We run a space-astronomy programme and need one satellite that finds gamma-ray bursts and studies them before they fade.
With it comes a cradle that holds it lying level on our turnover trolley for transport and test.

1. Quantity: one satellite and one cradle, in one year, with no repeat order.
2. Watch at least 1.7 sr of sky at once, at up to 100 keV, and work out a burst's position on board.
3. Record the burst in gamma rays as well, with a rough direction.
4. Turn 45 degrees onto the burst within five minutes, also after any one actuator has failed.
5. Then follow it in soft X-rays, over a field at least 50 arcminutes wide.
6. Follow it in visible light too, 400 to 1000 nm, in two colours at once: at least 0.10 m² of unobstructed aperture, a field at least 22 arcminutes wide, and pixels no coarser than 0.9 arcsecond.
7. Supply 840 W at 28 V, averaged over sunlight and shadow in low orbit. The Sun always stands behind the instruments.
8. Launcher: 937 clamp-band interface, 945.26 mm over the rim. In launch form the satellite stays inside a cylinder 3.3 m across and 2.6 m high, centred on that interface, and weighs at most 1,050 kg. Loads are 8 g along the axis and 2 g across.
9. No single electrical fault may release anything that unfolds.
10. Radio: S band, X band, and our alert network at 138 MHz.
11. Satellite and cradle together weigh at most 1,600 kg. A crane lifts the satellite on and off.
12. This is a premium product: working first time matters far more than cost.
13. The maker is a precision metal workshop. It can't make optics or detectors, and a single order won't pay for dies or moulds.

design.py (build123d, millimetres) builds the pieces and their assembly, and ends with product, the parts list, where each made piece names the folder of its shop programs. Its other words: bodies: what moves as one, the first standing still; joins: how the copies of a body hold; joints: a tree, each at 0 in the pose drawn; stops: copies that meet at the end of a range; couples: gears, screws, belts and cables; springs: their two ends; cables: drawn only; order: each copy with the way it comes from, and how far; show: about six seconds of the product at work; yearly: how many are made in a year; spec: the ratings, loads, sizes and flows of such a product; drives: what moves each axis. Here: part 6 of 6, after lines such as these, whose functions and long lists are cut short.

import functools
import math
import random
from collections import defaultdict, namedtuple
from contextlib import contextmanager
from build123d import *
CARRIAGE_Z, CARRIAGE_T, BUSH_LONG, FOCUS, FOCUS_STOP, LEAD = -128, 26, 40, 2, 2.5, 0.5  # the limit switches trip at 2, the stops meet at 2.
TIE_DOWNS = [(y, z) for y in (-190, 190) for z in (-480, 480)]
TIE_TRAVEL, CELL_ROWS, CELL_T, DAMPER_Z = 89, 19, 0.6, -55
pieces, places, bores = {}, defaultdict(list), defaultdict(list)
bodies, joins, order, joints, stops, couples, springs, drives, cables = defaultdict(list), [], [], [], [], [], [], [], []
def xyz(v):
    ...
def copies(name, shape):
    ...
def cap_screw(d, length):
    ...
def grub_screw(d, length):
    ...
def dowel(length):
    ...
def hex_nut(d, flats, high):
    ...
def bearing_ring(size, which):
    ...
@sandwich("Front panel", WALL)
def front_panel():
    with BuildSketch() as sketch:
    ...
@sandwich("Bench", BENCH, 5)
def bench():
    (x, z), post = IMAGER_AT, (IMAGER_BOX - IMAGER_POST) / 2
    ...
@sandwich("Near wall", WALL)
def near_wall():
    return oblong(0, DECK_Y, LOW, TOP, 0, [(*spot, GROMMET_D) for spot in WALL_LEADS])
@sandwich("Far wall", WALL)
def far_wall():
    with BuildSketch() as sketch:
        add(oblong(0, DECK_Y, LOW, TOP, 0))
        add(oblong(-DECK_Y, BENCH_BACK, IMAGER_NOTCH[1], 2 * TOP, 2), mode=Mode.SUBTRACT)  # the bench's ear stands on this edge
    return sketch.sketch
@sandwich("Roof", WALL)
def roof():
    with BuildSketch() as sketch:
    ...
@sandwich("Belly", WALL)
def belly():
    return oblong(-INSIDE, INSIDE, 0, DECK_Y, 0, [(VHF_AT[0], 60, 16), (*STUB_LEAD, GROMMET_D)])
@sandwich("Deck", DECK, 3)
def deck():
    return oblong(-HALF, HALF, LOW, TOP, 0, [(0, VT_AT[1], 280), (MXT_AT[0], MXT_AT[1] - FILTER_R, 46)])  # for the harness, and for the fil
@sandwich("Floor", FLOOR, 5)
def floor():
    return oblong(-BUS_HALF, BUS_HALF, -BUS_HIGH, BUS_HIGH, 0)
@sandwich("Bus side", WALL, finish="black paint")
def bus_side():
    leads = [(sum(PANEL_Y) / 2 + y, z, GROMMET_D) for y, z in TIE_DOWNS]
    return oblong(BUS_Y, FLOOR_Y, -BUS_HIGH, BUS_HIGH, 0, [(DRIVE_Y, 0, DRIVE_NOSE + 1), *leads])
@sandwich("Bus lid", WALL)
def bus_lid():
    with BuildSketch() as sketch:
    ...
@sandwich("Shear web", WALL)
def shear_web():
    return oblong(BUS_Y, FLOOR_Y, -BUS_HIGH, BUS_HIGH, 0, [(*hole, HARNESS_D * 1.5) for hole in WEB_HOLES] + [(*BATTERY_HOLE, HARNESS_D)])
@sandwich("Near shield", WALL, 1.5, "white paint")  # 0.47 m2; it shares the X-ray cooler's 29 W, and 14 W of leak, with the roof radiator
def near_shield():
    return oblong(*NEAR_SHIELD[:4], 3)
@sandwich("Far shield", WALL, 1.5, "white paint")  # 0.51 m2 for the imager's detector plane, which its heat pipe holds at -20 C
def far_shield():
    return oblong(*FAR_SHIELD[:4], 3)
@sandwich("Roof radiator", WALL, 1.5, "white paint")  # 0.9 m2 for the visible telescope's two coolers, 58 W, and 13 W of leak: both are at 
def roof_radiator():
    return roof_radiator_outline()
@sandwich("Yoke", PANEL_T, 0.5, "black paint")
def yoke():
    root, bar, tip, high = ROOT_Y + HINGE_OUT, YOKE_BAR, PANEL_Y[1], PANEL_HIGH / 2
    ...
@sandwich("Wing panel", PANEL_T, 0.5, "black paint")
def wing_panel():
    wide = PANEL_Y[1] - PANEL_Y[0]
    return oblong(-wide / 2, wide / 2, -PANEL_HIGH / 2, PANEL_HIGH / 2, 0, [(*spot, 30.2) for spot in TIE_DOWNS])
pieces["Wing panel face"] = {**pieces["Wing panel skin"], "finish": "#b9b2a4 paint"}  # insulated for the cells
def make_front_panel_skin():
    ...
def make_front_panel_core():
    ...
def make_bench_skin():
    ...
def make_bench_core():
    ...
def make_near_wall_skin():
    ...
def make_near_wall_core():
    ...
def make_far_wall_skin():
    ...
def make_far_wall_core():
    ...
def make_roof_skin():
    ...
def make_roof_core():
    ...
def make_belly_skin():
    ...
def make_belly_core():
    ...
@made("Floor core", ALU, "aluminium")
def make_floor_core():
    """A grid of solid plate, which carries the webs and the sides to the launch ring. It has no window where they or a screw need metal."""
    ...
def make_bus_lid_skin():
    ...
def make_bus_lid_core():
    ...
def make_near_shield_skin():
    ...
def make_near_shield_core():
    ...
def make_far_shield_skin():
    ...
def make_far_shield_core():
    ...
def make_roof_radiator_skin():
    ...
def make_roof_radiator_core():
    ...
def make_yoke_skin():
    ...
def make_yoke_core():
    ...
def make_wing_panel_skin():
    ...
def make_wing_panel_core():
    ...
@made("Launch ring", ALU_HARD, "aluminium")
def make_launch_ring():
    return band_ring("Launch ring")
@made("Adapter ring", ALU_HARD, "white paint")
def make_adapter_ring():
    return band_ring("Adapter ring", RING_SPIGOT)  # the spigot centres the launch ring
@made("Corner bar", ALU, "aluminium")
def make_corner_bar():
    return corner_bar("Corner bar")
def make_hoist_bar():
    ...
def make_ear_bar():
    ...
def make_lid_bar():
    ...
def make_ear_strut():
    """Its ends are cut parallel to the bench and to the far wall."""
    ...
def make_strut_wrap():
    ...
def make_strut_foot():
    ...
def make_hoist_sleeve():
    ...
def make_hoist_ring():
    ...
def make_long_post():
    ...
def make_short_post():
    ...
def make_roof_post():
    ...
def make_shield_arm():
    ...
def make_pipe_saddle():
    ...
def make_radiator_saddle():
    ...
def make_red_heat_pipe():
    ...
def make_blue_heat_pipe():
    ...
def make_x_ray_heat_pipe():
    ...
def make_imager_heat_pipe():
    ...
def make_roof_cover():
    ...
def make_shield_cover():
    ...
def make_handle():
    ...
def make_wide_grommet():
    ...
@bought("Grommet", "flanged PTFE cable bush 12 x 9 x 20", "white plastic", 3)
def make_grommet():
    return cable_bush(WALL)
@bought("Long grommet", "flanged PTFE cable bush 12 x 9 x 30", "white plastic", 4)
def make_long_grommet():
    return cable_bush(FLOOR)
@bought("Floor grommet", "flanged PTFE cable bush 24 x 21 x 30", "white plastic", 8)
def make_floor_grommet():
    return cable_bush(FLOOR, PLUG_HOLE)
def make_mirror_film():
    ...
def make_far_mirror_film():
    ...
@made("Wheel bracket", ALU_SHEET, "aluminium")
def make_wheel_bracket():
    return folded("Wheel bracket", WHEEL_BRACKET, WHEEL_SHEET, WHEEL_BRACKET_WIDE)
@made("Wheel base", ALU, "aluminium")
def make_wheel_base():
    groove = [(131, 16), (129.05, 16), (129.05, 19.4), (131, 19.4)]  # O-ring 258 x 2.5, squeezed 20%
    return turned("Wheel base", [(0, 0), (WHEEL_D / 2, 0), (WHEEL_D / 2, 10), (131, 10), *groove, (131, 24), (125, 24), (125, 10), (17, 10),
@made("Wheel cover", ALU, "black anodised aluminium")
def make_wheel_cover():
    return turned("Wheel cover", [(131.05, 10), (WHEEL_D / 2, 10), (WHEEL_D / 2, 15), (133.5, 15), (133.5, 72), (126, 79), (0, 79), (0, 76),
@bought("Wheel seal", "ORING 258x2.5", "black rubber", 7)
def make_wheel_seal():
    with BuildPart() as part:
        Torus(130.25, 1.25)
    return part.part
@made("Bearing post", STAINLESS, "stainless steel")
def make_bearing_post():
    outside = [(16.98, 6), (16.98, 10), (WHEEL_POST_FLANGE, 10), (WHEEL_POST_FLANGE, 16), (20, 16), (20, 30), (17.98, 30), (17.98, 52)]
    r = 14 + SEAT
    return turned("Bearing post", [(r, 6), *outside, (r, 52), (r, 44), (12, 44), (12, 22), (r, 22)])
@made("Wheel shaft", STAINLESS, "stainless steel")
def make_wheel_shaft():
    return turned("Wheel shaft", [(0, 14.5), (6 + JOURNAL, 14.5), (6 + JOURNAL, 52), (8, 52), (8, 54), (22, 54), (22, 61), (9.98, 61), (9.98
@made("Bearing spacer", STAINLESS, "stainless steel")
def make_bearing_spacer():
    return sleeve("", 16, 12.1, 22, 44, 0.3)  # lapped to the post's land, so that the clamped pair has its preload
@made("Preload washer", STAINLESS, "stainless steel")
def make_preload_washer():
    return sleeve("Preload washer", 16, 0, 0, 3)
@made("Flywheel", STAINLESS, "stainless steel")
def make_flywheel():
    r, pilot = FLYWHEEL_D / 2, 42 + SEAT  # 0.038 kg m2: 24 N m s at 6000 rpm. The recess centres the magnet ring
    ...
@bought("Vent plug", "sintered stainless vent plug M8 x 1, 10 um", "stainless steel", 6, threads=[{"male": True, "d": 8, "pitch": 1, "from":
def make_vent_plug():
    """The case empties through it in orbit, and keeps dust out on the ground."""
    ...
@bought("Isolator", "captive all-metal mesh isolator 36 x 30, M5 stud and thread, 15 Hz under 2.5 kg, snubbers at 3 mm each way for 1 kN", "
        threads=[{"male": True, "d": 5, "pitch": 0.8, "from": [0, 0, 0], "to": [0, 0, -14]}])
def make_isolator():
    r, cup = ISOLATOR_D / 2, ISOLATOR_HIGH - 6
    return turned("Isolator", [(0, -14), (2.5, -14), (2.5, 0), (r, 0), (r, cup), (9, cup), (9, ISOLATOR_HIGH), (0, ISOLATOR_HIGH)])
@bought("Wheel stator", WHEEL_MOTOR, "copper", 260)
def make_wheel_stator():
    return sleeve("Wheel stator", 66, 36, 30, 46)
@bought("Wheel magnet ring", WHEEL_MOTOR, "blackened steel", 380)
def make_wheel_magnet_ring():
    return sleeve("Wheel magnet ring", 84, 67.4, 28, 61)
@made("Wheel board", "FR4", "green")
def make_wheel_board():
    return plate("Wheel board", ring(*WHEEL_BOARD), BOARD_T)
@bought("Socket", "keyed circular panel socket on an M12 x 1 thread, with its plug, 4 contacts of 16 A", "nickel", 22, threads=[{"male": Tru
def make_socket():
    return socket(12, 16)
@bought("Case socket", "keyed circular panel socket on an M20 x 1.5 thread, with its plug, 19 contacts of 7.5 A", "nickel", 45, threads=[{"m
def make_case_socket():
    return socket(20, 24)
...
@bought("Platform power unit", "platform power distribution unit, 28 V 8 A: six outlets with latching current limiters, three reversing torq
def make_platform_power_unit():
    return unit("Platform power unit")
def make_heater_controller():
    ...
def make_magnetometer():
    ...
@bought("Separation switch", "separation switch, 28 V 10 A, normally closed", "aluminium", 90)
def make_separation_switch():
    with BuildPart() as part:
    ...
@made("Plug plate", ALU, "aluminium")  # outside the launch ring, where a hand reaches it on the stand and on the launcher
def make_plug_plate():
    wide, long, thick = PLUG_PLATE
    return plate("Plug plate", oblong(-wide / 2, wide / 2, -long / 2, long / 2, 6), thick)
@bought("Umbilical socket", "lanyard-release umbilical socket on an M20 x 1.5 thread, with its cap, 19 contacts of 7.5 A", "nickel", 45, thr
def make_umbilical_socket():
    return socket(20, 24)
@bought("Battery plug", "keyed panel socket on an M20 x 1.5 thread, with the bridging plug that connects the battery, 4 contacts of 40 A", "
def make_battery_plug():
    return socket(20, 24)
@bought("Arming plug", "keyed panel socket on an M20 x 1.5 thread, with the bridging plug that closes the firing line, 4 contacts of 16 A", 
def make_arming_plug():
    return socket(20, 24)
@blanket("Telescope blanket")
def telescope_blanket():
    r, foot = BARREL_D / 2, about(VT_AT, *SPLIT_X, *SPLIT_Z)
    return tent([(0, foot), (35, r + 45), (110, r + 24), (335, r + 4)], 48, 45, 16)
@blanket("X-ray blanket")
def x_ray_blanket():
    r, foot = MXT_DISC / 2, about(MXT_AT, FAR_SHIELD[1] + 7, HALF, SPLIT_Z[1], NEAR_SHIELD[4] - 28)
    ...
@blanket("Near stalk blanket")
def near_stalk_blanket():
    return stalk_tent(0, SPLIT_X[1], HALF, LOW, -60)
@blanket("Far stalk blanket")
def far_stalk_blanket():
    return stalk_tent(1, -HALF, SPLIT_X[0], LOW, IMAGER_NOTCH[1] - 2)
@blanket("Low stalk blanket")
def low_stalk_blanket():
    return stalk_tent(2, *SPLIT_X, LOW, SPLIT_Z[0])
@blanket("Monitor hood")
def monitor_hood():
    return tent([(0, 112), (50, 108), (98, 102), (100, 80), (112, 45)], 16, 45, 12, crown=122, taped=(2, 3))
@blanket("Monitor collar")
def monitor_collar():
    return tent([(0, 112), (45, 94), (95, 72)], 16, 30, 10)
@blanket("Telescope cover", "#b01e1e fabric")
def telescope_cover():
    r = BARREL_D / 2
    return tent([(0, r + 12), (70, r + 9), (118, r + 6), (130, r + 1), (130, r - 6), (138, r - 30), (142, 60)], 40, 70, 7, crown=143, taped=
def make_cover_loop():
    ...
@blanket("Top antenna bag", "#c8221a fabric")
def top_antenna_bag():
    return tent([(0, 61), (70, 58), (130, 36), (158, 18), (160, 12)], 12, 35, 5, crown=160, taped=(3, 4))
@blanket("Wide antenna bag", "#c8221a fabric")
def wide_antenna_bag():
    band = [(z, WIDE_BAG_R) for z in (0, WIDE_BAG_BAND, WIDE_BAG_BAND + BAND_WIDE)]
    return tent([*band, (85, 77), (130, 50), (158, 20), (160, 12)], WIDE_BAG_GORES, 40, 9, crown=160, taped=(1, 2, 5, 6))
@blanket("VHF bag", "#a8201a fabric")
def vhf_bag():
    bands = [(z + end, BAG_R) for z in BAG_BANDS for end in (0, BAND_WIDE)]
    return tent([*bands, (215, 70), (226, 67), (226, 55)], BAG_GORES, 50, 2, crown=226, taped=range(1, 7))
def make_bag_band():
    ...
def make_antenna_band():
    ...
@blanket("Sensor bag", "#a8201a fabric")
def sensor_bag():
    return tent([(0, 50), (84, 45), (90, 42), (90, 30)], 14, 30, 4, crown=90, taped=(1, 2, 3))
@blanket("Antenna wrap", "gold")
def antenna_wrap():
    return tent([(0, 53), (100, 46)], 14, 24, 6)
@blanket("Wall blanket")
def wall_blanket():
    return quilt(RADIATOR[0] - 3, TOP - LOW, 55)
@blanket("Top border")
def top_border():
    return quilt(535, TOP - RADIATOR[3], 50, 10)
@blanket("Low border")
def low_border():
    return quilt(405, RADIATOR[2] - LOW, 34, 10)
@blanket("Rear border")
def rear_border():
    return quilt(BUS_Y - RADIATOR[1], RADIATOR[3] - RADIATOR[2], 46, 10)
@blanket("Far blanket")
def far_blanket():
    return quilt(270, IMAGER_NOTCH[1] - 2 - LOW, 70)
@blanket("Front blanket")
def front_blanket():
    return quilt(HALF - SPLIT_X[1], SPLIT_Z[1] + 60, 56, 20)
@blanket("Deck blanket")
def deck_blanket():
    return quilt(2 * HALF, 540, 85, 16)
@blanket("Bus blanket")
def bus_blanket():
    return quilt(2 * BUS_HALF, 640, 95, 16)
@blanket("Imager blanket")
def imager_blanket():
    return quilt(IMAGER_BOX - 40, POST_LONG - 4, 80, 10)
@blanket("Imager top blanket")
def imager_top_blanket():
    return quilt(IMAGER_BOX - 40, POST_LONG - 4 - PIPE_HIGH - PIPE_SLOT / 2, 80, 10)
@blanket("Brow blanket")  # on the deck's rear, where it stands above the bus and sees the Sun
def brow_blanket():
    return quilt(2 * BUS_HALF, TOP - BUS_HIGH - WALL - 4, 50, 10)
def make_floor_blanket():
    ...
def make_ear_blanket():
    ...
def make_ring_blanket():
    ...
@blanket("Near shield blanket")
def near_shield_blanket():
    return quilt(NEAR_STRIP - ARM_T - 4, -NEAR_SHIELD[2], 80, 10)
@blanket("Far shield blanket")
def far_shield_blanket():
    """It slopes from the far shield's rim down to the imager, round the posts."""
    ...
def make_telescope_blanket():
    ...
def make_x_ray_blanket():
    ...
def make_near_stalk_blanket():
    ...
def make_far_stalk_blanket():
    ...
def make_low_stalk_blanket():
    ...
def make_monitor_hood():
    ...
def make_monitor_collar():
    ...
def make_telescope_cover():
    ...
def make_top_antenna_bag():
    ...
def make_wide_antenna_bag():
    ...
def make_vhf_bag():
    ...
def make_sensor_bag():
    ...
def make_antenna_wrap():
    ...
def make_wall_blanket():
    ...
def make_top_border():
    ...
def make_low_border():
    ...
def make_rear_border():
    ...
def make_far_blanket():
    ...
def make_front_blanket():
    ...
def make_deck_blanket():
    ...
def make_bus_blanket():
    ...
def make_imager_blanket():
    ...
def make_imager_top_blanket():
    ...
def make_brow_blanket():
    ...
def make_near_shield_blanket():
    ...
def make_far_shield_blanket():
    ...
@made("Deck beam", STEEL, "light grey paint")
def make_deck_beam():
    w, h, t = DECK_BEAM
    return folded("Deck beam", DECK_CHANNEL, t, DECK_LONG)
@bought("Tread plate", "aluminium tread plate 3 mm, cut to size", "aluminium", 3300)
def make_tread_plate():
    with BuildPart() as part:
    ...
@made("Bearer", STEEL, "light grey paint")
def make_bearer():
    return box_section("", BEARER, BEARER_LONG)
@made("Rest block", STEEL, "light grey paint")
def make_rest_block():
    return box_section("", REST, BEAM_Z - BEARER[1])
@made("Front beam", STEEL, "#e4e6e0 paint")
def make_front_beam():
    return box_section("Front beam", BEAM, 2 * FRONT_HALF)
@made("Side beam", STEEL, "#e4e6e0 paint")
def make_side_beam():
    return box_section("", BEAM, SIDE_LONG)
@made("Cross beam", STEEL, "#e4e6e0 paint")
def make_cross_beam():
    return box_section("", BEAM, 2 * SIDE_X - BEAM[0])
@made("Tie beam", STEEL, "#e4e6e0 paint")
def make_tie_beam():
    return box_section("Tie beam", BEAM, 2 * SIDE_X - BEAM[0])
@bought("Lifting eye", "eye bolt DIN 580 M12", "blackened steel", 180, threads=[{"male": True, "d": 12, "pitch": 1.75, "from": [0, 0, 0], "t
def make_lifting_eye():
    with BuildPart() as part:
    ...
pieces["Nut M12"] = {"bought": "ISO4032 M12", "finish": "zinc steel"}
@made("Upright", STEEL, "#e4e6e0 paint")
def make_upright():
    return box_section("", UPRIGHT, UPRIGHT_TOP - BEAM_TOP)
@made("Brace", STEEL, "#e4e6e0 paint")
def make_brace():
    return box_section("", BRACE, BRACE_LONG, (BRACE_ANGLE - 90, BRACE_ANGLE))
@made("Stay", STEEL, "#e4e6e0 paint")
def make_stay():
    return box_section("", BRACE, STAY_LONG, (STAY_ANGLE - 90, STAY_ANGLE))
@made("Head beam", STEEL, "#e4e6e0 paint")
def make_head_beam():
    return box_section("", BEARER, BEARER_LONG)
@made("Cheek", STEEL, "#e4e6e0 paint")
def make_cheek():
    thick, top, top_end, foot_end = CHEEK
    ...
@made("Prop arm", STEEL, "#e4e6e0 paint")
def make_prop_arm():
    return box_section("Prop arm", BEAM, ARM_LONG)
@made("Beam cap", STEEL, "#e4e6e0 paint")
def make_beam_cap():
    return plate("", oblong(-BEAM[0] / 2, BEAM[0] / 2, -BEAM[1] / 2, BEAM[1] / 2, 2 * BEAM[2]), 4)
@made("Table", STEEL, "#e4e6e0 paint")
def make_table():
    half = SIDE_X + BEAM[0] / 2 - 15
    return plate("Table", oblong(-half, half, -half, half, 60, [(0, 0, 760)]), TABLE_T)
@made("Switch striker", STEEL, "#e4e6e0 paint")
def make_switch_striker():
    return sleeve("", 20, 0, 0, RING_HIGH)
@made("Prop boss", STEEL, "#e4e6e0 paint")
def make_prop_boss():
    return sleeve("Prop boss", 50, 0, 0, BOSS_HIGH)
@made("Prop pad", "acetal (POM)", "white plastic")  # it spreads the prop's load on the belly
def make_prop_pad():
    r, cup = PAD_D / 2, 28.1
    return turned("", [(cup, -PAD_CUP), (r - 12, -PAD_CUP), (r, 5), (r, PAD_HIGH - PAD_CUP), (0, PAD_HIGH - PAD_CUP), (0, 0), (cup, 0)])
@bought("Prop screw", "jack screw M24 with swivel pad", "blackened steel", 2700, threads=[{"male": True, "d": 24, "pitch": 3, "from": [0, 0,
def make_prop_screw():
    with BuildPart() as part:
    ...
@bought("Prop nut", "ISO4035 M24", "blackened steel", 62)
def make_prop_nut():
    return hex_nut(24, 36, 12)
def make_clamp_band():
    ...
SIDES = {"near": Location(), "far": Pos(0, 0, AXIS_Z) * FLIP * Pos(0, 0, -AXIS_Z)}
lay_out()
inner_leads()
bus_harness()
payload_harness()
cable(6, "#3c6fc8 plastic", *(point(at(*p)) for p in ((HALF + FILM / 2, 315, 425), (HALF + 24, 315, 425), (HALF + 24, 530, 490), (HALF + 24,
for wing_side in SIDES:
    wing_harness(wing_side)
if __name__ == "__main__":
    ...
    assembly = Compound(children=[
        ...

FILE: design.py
        *copies("Motor shaft", make_motor_shaft()),  # Motor shaft
        *copies("Drive rotor", make_drive_rotor()),  # Drive rotor
        *copies("Wave generator", make_wave_generator()),  # Wave generator
        *copies("Drive cap", make_drive_cap()),  # Drive cap
        *copies("Bearing 6802 inner", bearing_ring("6802", "inner")),  # Bearing 6802 inner
        *copies("Bearing 6802 outer", bearing_ring("6802", "outer")),  # Bearing 6802 outer
        *copies("Shaft collar", make_shaft_collar()),  # Shaft collar
        *copies("Drive stator", make_drive_stator()),  # Drive stator
        *copies("Encoder head", make_encoder_head()),  # Encoder head
        *copies("Encoder ring", make_encoder_ring()),  # Encoder ring
        *copies("Slip ring case", make_slip_ring_case()),  # Slip ring case
        *copies("Slip ring rotor", make_slip_ring_rotor()),  # Slip ring rotor
        *copies("Root plate", make_root_plate()),  # Root plate
        *copies("Power conditioner", make_power_conditioner()),  # Power conditioner
        *copies("Computer", make_computer()),  # Computer
        *copies("Ring blanket", make_ring_blanket()),  # Ring blanket
        *copies("Floor blanket", make_floor_blanket()),  # Floor blanket
        *copies("Bench skin", make_bench_skin()),  # Bench skin
        *copies("Bench core", make_bench_core()),  # Bench core
        *copies("Ear bar", make_ear_bar()),  # Ear bar
        *copies("Telescope baseplate", make_telescope_baseplate()),  # Telescope baseplate
        *copies("Bipod", make_bipod()),  # Bipod
        *copies("Camera post", make_camera_post()),  # Camera post
        *copies("Primary baffle", make_primary_baffle()),  # Primary baffle
        *copies("Bond pad", make_bond_pad()),  # Bond pad
        *copies("Primary mirror", make_primary_mirror()),  # Primary mirror
        *copies("Guide rod", make_guide_rod()),  # Guide rod
        *copies("Hall switch", make_hall_switch()),  # Hall switch
        *copies("Film heater", make_film_heater()),  # Film heater
        *copies("Lens carriage", make_lens_carriage()),  # Lens carriage
        *copies("Guide bush", make_guide_bush()),  # Guide bush
        *copies("Magnet", make_magnet()),  # Magnet
        *copies("Lead nut", make_lead_nut()),  # Lead nut
        *copies("Focus lens", make_focus_lens()),  # Focus lens
        *copies("Lens spacer", make_lens_spacer()),  # Lens spacer
        *copies("Flint lens", make_flint_lens()),  # Flint lens
        *copies("Focus spring", make_focus_spring()),  # Focus spring
        *copies("Camera plate", make_camera_plate()),  # Camera plate
        *copies("Stop post", make_stop_post()),  # Stop post
        *copies("Switch post", make_switch_post()),  # Switch post
        *copies("Fixed lens", make_fixed_lens()),  # Fixed lens
        *copies("Prism housing", make_prism_housing()),  # Prism housing
        *copies("Prism half", make_prism_half()),  # Prism half
        *copies("Camera shim", make_camera_shim()),  # Camera shim
        *copies("Camera collar", make_camera_collar()),  # Camera collar
        *copies("Camera cup", make_camera_cup()),  # Camera cup
        *copies("CCD cooler", make_ccd_cooler()),  # CCD cooler
        *copies("Science CCD", make_science_ccd()),  # Science CCD
        *copies("Pipe saddle", make_pipe_saddle()),  # Pipe saddle
        *copies("Radiator saddle", make_radiator_saddle()),  # Radiator saddle
        *copies("Guide CCD", make_guide_ccd()),  # Guide CCD
        *copies("Stepper", make_stepper()),  # Stepper
        *copies("Stepper shaft", make_stepper_shaft()),  # Stepper shaft
        *copies("Lead screw", make_lead_screw()),  # Lead screw
        *copies("Door hub", make_door_hub()),  # Door hub
        *copies("Calibration door", make_calibration_door()),  # Calibration door
        *copies("Telescope barrel", make_telescope_barrel()),  # Telescope barrel
        *copies("Telescope flange", make_telescope_flange()),  # Telescope flange
        *copies("Barrel heater", make_barrel_heater()),  # Barrel heater
        *copies("Barrel ring", make_barrel_ring()),  # Barrel ring
        *copies("Dowel 6x20", dowel(20)),  # Dowel 6x20
        *copies("Secondary flexure", make_secondary_flexure()),  # Secondary flexure
        *copies("Secondary mirror", make_secondary_mirror()),  # Secondary mirror
        *copies("Secondary shim", make_secondary_shim()),  # Secondary shim
        *copies("Secondary baffle", make_secondary_baffle()),  # Secondary baffle
        *copies("Spider", make_spider()),  # Spider
        *copies("Outer baffle", make_outer_baffle()),  # Outer baffle
        *copies("Baffle ring", make_baffle_ring()),  # Baffle ring
        *copies("Baffle vane", make_baffle_vane()),  # Baffle vane
        *copies("Imager base", make_imager_base()),  # Imager base
        *copies("Sector electronics", make_sector_electronics()),  # Sector electronics
        *copies("Cold plate foot", make_cold_plate_foot()),  # Cold plate foot
        *copies("Cold plate", make_cold_plate()),  # Cold plate
        *copies("Detector sector", make_detector_sector()),  # Detector sector
        *copies("Imager heat pipe", make_imager_heat_pipe()),  # Imager heat pipe
        *copies("Imager post", make_imager_post()),  # Imager post
        *copies("Imager rail", make_imager_rail()),  # Imager rail
        *copies("Imager wall skin", make_imager_wall_skin()),  # Imager wall skin
        *copies("Imager wall core", make_imager_wall_core()),  # Imager wall core
        *copies("Lead sheet", make_lead_sheet()),  # Lead sheet
        *copies("Imager lining", make_imager_lining()),  # Imager lining
        *copies("Imager top wall skin", make_imager_top_wall_skin()),  # Imager top wall skin
        *copies("Imager top wall core", make_imager_top_wall_core()),  # Imager top wall core
        *copies("Imager blanket", make_imager_blanket()),  # Imager blanket
        *copies("Imager top blanket", make_imager_top_blanket()),  # Imager top blanket
        *copies("Short post", make_short_post()),  # Short post
        *copies("Mask seat", make_mask_seat()),  # Mask seat
        *copies("Coded mask", make_coded_mask()),  # Coded mask
        *copies("Mask frame", make_mask_frame()),  # Mask frame
        *copies("Warning placard", make_warning_placard()),  # Warning placard
        *copies("Handle", make_handle()),  # Handle
        *copies("Blue tape", make_blue_tape()),  # Blue tape
        *copies("Tape", make_tape()),  # Tape
        *copies("Red tape", make_red_tape()),  # Red tape
        *copies("Edge tape", make_edge_tape()),  # Edge tape
        *copies("Dowel 6x50", dowel(50)),  # Dowel 6x50
        *copies("Telescope electronics", make_telescope_electronics()),  # Telescope electronics
        *copies("Trigger computer", make_trigger_computer()),  # Trigger computer
        *copies("X-ray data unit", make_x_ray_data_unit()),  # X-ray data unit
        *copies("Cooler board", make_cooler_board()),  # Cooler board
        *copies("Belly skin", make_belly_skin()),  # Belly skin
        *copies("Belly core", make_belly_core()),  # Belly core
        *copies("Monitor electronics", make_monitor_electronics()),  # Monitor electronics
        *copies("VHF boom", make_vhf_boom()),  # VHF boom
        *copies("Wide grommet", make_wide_grommet()),  # Wide grommet
        *copies("Front panel skin", make_front_panel_skin()),  # Front panel skin
        *copies("Front panel core", make_front_panel_core()),  # Front panel core
        *copies("X-ray tube", make_x_ray_tube()),  # X-ray tube
        *copies("X-ray flange", make_x_ray_flange()),  # X-ray flange
        *copies("Drum floor", make_drum_floor()),  # Drum floor
        *copies("Drum", make_drum()),  # Drum
        *copies("Drum ring", make_drum_ring()),  # Drum ring
        *copies("Optic frame", make_optic_frame()),  # Optic frame
        *copies("Micropore plate", make_micropore_plate()),  # Micropore plate
        *copies("Optic disc", make_optic_disc()),  # Optic disc

        *copies("Optic collar", make_optic_collar()),  # Optic collar
        *copies("X-ray camera shield", make_x_ray_camera_shield()),  # X-ray camera shield
        *copies("X-ray camera ring", make_x_ray_camera_ring()),  # X-ray camera ring
        *copies("X-ray camera plate", make_x_ray_camera_plate()),  # X-ray camera plate
        *copies("Bearing 6800 inner", bearing_ring("6800", "inner")),  # Bearing 6800 inner
        *copies("Bearing 6800 outer", bearing_ring("6800", "outer")),  # Bearing 6800 outer
        *copies("X-ray detector", make_x_ray_detector()),  # X-ray detector
        *copies("Filter wheel", make_filter_wheel()),  # Filter wheel
        *copies("Optical filter", make_optical_filter()),  # Optical filter
        *copies("Calibration source", make_calibration_source()),  # Calibration source
        *copies("Shutter disc", make_shutter_disc()),  # Shutter disc
        *copies("Roof skin", make_roof_skin()),  # Roof skin
        *copies("Roof core", make_roof_core()),  # Roof core
        *copies("Hoist bar", make_hoist_bar()),  # Hoist bar
        *copies("Long post", make_long_post()),  # Long post
        *copies("Roof post", make_roof_post()),  # Roof post
        *copies("Shield arm", make_shield_arm()),  # Shield arm
        *copies("Near wall skin", make_near_wall_skin()),  # Near wall skin
        *copies("Near wall core", make_near_wall_core()),  # Near wall core
        *copies("Mirror film", make_mirror_film()),  # Mirror film
        *copies("Gold cap", make_gold_cap()),  # Gold cap
        *copies("Waveguide clamp", make_waveguide_clamp()),  # Waveguide clamp
        *copies("Waveguide flange", make_waveguide_flange()),  # Waveguide flange
        *copies("Long waveguide", make_long_waveguide()),  # Long waveguide
        *copies("Antenna shelf", make_antenna_shelf()),  # Antenna shelf
        *copies("Helix antenna", make_helix_antenna()),  # Helix antenna
        *copies("Antenna wrap", make_antenna_wrap()),  # Antenna wrap
        *copies("Top antenna bag", make_top_antenna_bag()),  # Top antenna bag
        *copies("Short waveguide", make_short_waveguide()),  # Short waveguide
        *copies("Wide antenna bag", make_wide_antenna_bag()),  # Wide antenna bag
        *copies("Antenna band", make_antenna_band()),  # Antenna band
        *copies("Antenna screen", make_antenna_screen()),  # Antenna screen
        *copies("Payload power unit", make_payload_power_unit()),  # Payload power unit
        *copies("Payload computer", make_payload_computer()),  # Payload computer
        *copies("Heater controller", make_heater_controller()),  # Heater controller
        *copies("Far wall skin", make_far_wall_skin()),  # Far wall skin
        *copies("Far wall core", make_far_wall_core()),  # Far wall core
        *copies("Far mirror film", make_far_mirror_film()),  # Far mirror film
        *copies("Ear blanket", make_ear_blanket()),  # Ear blanket
        *copies("Ear strut", make_ear_strut()),  # Ear strut
        *copies("Strut foot", make_strut_foot()),  # Strut foot
        *copies("Strut wrap", make_strut_wrap()),  # Strut wrap
        *copies("Tracker bracket", make_tracker_bracket()),  # Tracker bracket
        *copies("Star tracker", make_star_tracker()),  # Star tracker
        *copies("Short stalk", make_short_stalk()),  # Short stalk
        *copies("Stalk foot", make_stalk_foot()),  # Stalk foot
        *copies("Stalk head", make_stalk_head()),  # Stalk head
        *copies("Near stalk blanket", make_near_stalk_blanket()),  # Near stalk blanket
        *copies("Monitor collar", make_monitor_collar()),  # Monitor collar
        *copies("Monitor housing", make_monitor_housing()),  # Monitor housing
        *copies("Photomultiplier", make_photomultiplier()),  # Photomultiplier
        *copies("High-voltage supply", make_high_voltage_supply()),  # High-voltage supply
        *copies("Crystal", make_crystal()),  # Crystal
        *copies("Crystal can", make_crystal_can()),  # Crystal can
        *copies("Monitor hood", make_monitor_hood()),  # Monitor hood
        *copies("Far stalk blanket", make_far_stalk_blanket()),  # Far stalk blanket
        *copies("Long stalk", make_long_stalk()),  # Long stalk
        *copies("Low stalk blanket", make_low_stalk_blanket()),  # Low stalk blanket
        *copies("Telescope blanket", make_telescope_blanket()),  # Telescope blanket
        *copies("X-ray blanket", make_x_ray_blanket()),  # X-ray blanket
        *copies("Front blanket", make_front_blanket()),  # Front blanket
        *copies("Brow blanket", make_brow_blanket()),  # Brow blanket
        *copies("Red cap", make_red_cap()),  # Red cap
        *copies("Deck blanket", make_deck_blanket()),  # Deck blanket
        *copies("X-ray heat pipe", make_x_ray_heat_pipe()),  # X-ray heat pipe
        *copies("Red heat pipe", make_red_heat_pipe()),  # Red heat pipe
        *copies("Blue heat pipe", make_blue_heat_pipe()),  # Blue heat pipe
        *copies("Far shield skin", make_far_shield_skin()),  # Far shield skin
        *copies("Far shield core", make_far_shield_core()),  # Far shield core
        *copies("Far shield blanket", make_far_shield_blanket()),  # Far shield blanket
        *copies("Roof radiator skin", make_roof_radiator_skin()),  # Roof radiator skin
        *copies("Roof radiator core", make_roof_radiator_core()),  # Roof radiator core
        *copies("Near shield skin", make_near_shield_skin()),  # Near shield skin
        *copies("Near shield core", make_near_shield_core()),  # Near shield core
        *copies("Near shield blanket", make_near_shield_blanket()),  # Near shield blanket
        *copies("Roof cover", make_roof_cover()),  # Roof cover
        *copies("Shield cover", make_shield_cover()),  # Shield cover
        *copies("Boom cap", make_boom_cap()),  # Boom cap
        *copies("VHF antenna", make_vhf_antenna()),  # VHF antenna
        *copies("VHF bag", make_vhf_bag()),  # VHF bag
        *copies("Bag band", make_bag_band()),  # Bag band
        *copies("Disc antenna", make_disc_antenna()),  # Disc antenna
        *copies("Stub bracket", make_stub_bracket()),  # Stub bracket
        *copies("Stub antenna", make_stub_antenna()),  # Stub antenna
        *copies("Top border", make_top_border()),  # Top border
        *copies("Low border", make_low_border()),  # Low border
        *copies("Wall blanket", make_wall_blanket()),  # Wall blanket
        *copies("Rear border", make_rear_border()),  # Rear border
        *copies("Far blanket", make_far_blanket()),  # Far blanket
        *copies("Target", make_target()),  # Target
        *copies("Lid bar", make_lid_bar()),  # Lid bar
        *copies("Bus lid skin", make_bus_lid_skin()),  # Bus lid skin
        *copies("Bus lid core", make_bus_lid_core()),  # Bus lid core
        *copies("Sun sensor", make_sun_sensor()),  # Sun sensor
        *copies("Sensor bag", make_sensor_bag()),  # Sensor bag
        *copies("Bus blanket", make_bus_blanket()),  # Bus blanket
        *copies("Magnetometer", make_magnetometer()),  # Magnetometer
        *copies("Hinge leaf", make_hinge_leaf()),  # Hinge leaf
        *copies("Tie-down post", make_tie_down_post()),  # Tie-down post
        *copies("Release nut", make_release_nut()),  # Release nut
        *copies("Yoke skin", make_yoke_skin()),  # Yoke skin
        *copies("Yoke core", make_yoke_core()),  # Yoke core
        *copies("Fairlead", make_fairlead()),  # Fairlead
        *copies("Sheave spacer", make_sheave_spacer()),  # Sheave spacer
        *copies("Short spacer", make_short_spacer()),  # Short spacer
        *copies("Sheave", make_sheave()),  # Sheave
        *copies("Nut M6", hex_nut(6, 10, 5.2)),  # Nut M6
        *copies("Long fairlead", make_long_fairlead()),  # Long fairlead
        *copies("Root spring", make_root_spring()),  # Root spring
        *copies("Spring arbor", make_spring_arbor()),  # Spring arbor
        *copies("Floating leaf", make_floating_leaf()),  # Floating leaf
        *copies("Wing panel skin", make_wing_panel_skin()),  # Wing panel skin
        *copies("Wing panel core", make_wing_panel_core()),  # Wing panel core
        *copies("Wing panel face", make_wing_panel_skin()),  # Wing panel face
        *copies("Solar cells", make_solar_cells()),  # Solar cells
        *copies("Panel bush", make_panel_bush()),  # Panel bush
        *copies("Fold spring", make_fold_spring()),  # Fold spring
        *copies("Hinge pin", make_hinge_pin()),  # Hinge pin
        *copies("Cross pin", make_cross_pin()),  # Cross pin
        *copies("Latch plunger", make_latch_plunger()),  # Latch plunger
        *copies("Outer bush", make_outer_bush()),  # Outer bush
        *copies("Panel edge tape", make_panel_edge_tape()),  # Panel edge tape
        *copies("Tie-down mask", make_tie_down_mask()),  # Tie-down mask
        *copies("Rod catcher", make_rod_catcher()),  # Rod catcher
        *copies("Rod buffer", make_rod_buffer()),  # Rod buffer
        *copies("Tie rod", make_tie_rod()),  # Tie rod
        *copies("Tie spring", make_tie_spring()),  # Tie spring
        *copies("Spring cap", make_spring_cap()),  # Spring cap
        *copies("Conical washer", make_conical_washer()),  # Conical washer
        *copies("Lead tape", make_lead_tape()),  # Lead tape
        *copies("Guard shim", make_guard_shim()),  # Guard shim
        *copies("Rope guard", make_rope_guard()),  # Rope guard
        *copies("Root pin", make_root_pin()),  # Root pin
        *copies("Root guard", make_root_guard()),  # Root guard
        *copies("Damper case", make_damper_case()),  # Damper case
        *copies("Damper lever", make_damper_lever()),  # Damper lever
        *copies("Hoist sleeve", make_hoist_sleeve()),  # Hoist sleeve
        *copies("Hoist ring", make_hoist_ring()),  # Hoist ring
        *copies("Clamp band", make_clamp_band()),  # Clamp band
        *copies("Telescope cover", make_telescope_cover()),  # Telescope cover
        *copies("Cover loop", make_cover_loop()),  # Cover loop
        *copies("Screw M2.5x6", cap_screw(2.5, 6)),  # Screw M2.5x6
        *copies("Screw M2.5x16", cap_screw(2.5, 16)),  # Screw M2.5x16
        *copies("Screw M3x6", cap_screw(3, 6)),  # Screw M3x6
        *copies("Screw M3x10", cap_screw(3, 10)),  # Screw M3x10
        *copies("Screw M3x12", cap_screw(3, 12)),  # Screw M3x12
        *copies("Screw M3x16", cap_screw(3, 16)),  # Screw M3x16
        *copies("Screw M3x30", cap_screw(3, 30)),  # Screw M3x30
        *copies("Screw M4x30", cap_screw(4, 30)),  # Screw M4x30
        *copies("Screw M6x16", cap_screw(6, 16)),  # Screw M6x16
        *copies("Screw M6x65", cap_screw(6, 65)),  # Screw M6x65
        *copies("Screw M3x20", cap_screw(3, 20)),  # Screw M3x20
        *copies("Screw M3x45", cap_screw(3, 45)),  # Screw M3x45
        *copies("Screw M4x10", cap_screw(4, 10)),  # Screw M4x10
        *copies("Screw M4x12", cap_screw(4, 12)),  # Screw M4x12
        *copies("Screw M4x16", cap_screw(4, 16)),  # Screw M4x16
        *copies("Screw M4x20", cap_screw(4, 20)),  # Screw M4x20
        *copies("Screw M4x25", cap_screw(4, 25)),  # Screw M4x25
        *copies("Screw M4x50", cap_screw(4, 50)),  # Screw M4x50
        *copies("Screw M4x55", cap_screw(4, 55)),  # Screw M4x55
        *copies("Screw M5x10", cap_screw(5, 10)),  # Screw M5x10
        *copies("Screw M5x12", cap_screw(5, 12)),  # Screw M5x12
        *copies("Screw M5x16", cap_screw(5, 16)),  # Screw M5x16
        *copies("Screw M5x20", cap_screw(5, 20)),  # Screw M5x20
        *copies("Screw M5x25", cap_screw(5, 25)),  # Screw M5x25
        *copies("Screw M5x30", cap_screw(5, 30)),  # Screw M5x30
        *copies("Screw M5x40", cap_screw(5, 40)),  # Screw M5x40
        *copies("Screw M6x20", cap_screw(6, 20)),  # Screw M6x20
        *copies("Screw M6x25", cap_screw(6, 25)),  # Screw M6x25
        *copies("Screw M6x30", cap_screw(6, 30)),  # Screw M6x30
        *copies("Screw M6x40", cap_screw(6, 40)),  # Screw M6x40
        *copies("Screw M6x45", cap_screw(6, 45)),  # Screw M6x45
        *copies("Screw M8x20", cap_screw(8, 20)),  # Screw M8x20
        *copies("Screw M8x30", cap_screw(8, 30)),  # Screw M8x30
        *copies("Screw M12x20", cap_screw(12, 20)),  # Screw M12x20
        *copies("Set screw M3x5", grub_screw(3, 5)),  # Set screw M3x5
        *copies("Set screw M3x6", grub_screw(3, 6)),  # Set screw M3x6
        *copies("Set screw M4x6", grub_screw(4, 6)),  # Set screw M4x6
    ])

for name, entry in pieces.items():
    if "bought" in entry and any(h.pitch for h in bores[name]):
        entry["threads"] = entry.get("threads", []) + [
            {"male": False, "d": h.d, "pitch": h.pitch, "from": list(h.at), "to": xyz(Vector(h.at) + Vector(h.along) * h.depth)} for h in bores[name] if h.pitch]

both = lambda joint, value: {f"{side} {joint}": value for side in SIDES}
product = {
    "name": "Gamma-ray burst observatory on its cradle",
    "yearly": 1,
    "pieces": pieces,
    "bodies": {"craft": bodies["stand"] + bodies["craft"], **{name: held for name, held in bodies.items() if name not in ("stand", "craft")}},
    # Every screw is locked with compound or a locking insert
    "joins": joins,
    "joints": joints,
    "stops": stops,
    "couples": couples,
    "springs": springs,
    "drives": drives,
    # The synchronising cables are listed here too; ties, connector brackets and the waveguides' probes are left out
    "cables": cables,
    "order": order,
    "show": [
        {"move": {"cover": 400, **{f"{side} tie rod {n + 1}": TIE_TRAVEL for side in SIDES for n in range(len(TIE_DOWNS))}}, "seconds": 1},
        {"move": both("root", 90), "seconds": 2.5},
        {"move": {"near wing drive": -90, "far wing drive": 90, **{f"wheel {k}": 720 for k in (1, 2, 3, 4)}, "door": 90, "filter wheel": 90, "focus": FOCUS}, "seconds": 2},
        {"move": {**{f"wheel {k}": 1440 for k in (1, 2, 3, 4)}, "door": 0, "filter wheel": 360, "focus": -FOCUS / 2}, "seconds": 1},
    ],
    # 930 kg at launch, and an estimated 500 kg for the stand; the harness is drawn but not weighed
    "spec": {"grams": 1430000, "volts": 28, "watts": 840, "hot": {f"{heater}-{n}": 40 for heater in ("Film heater", "Barrel heater") for n in (1, 2)}},
}
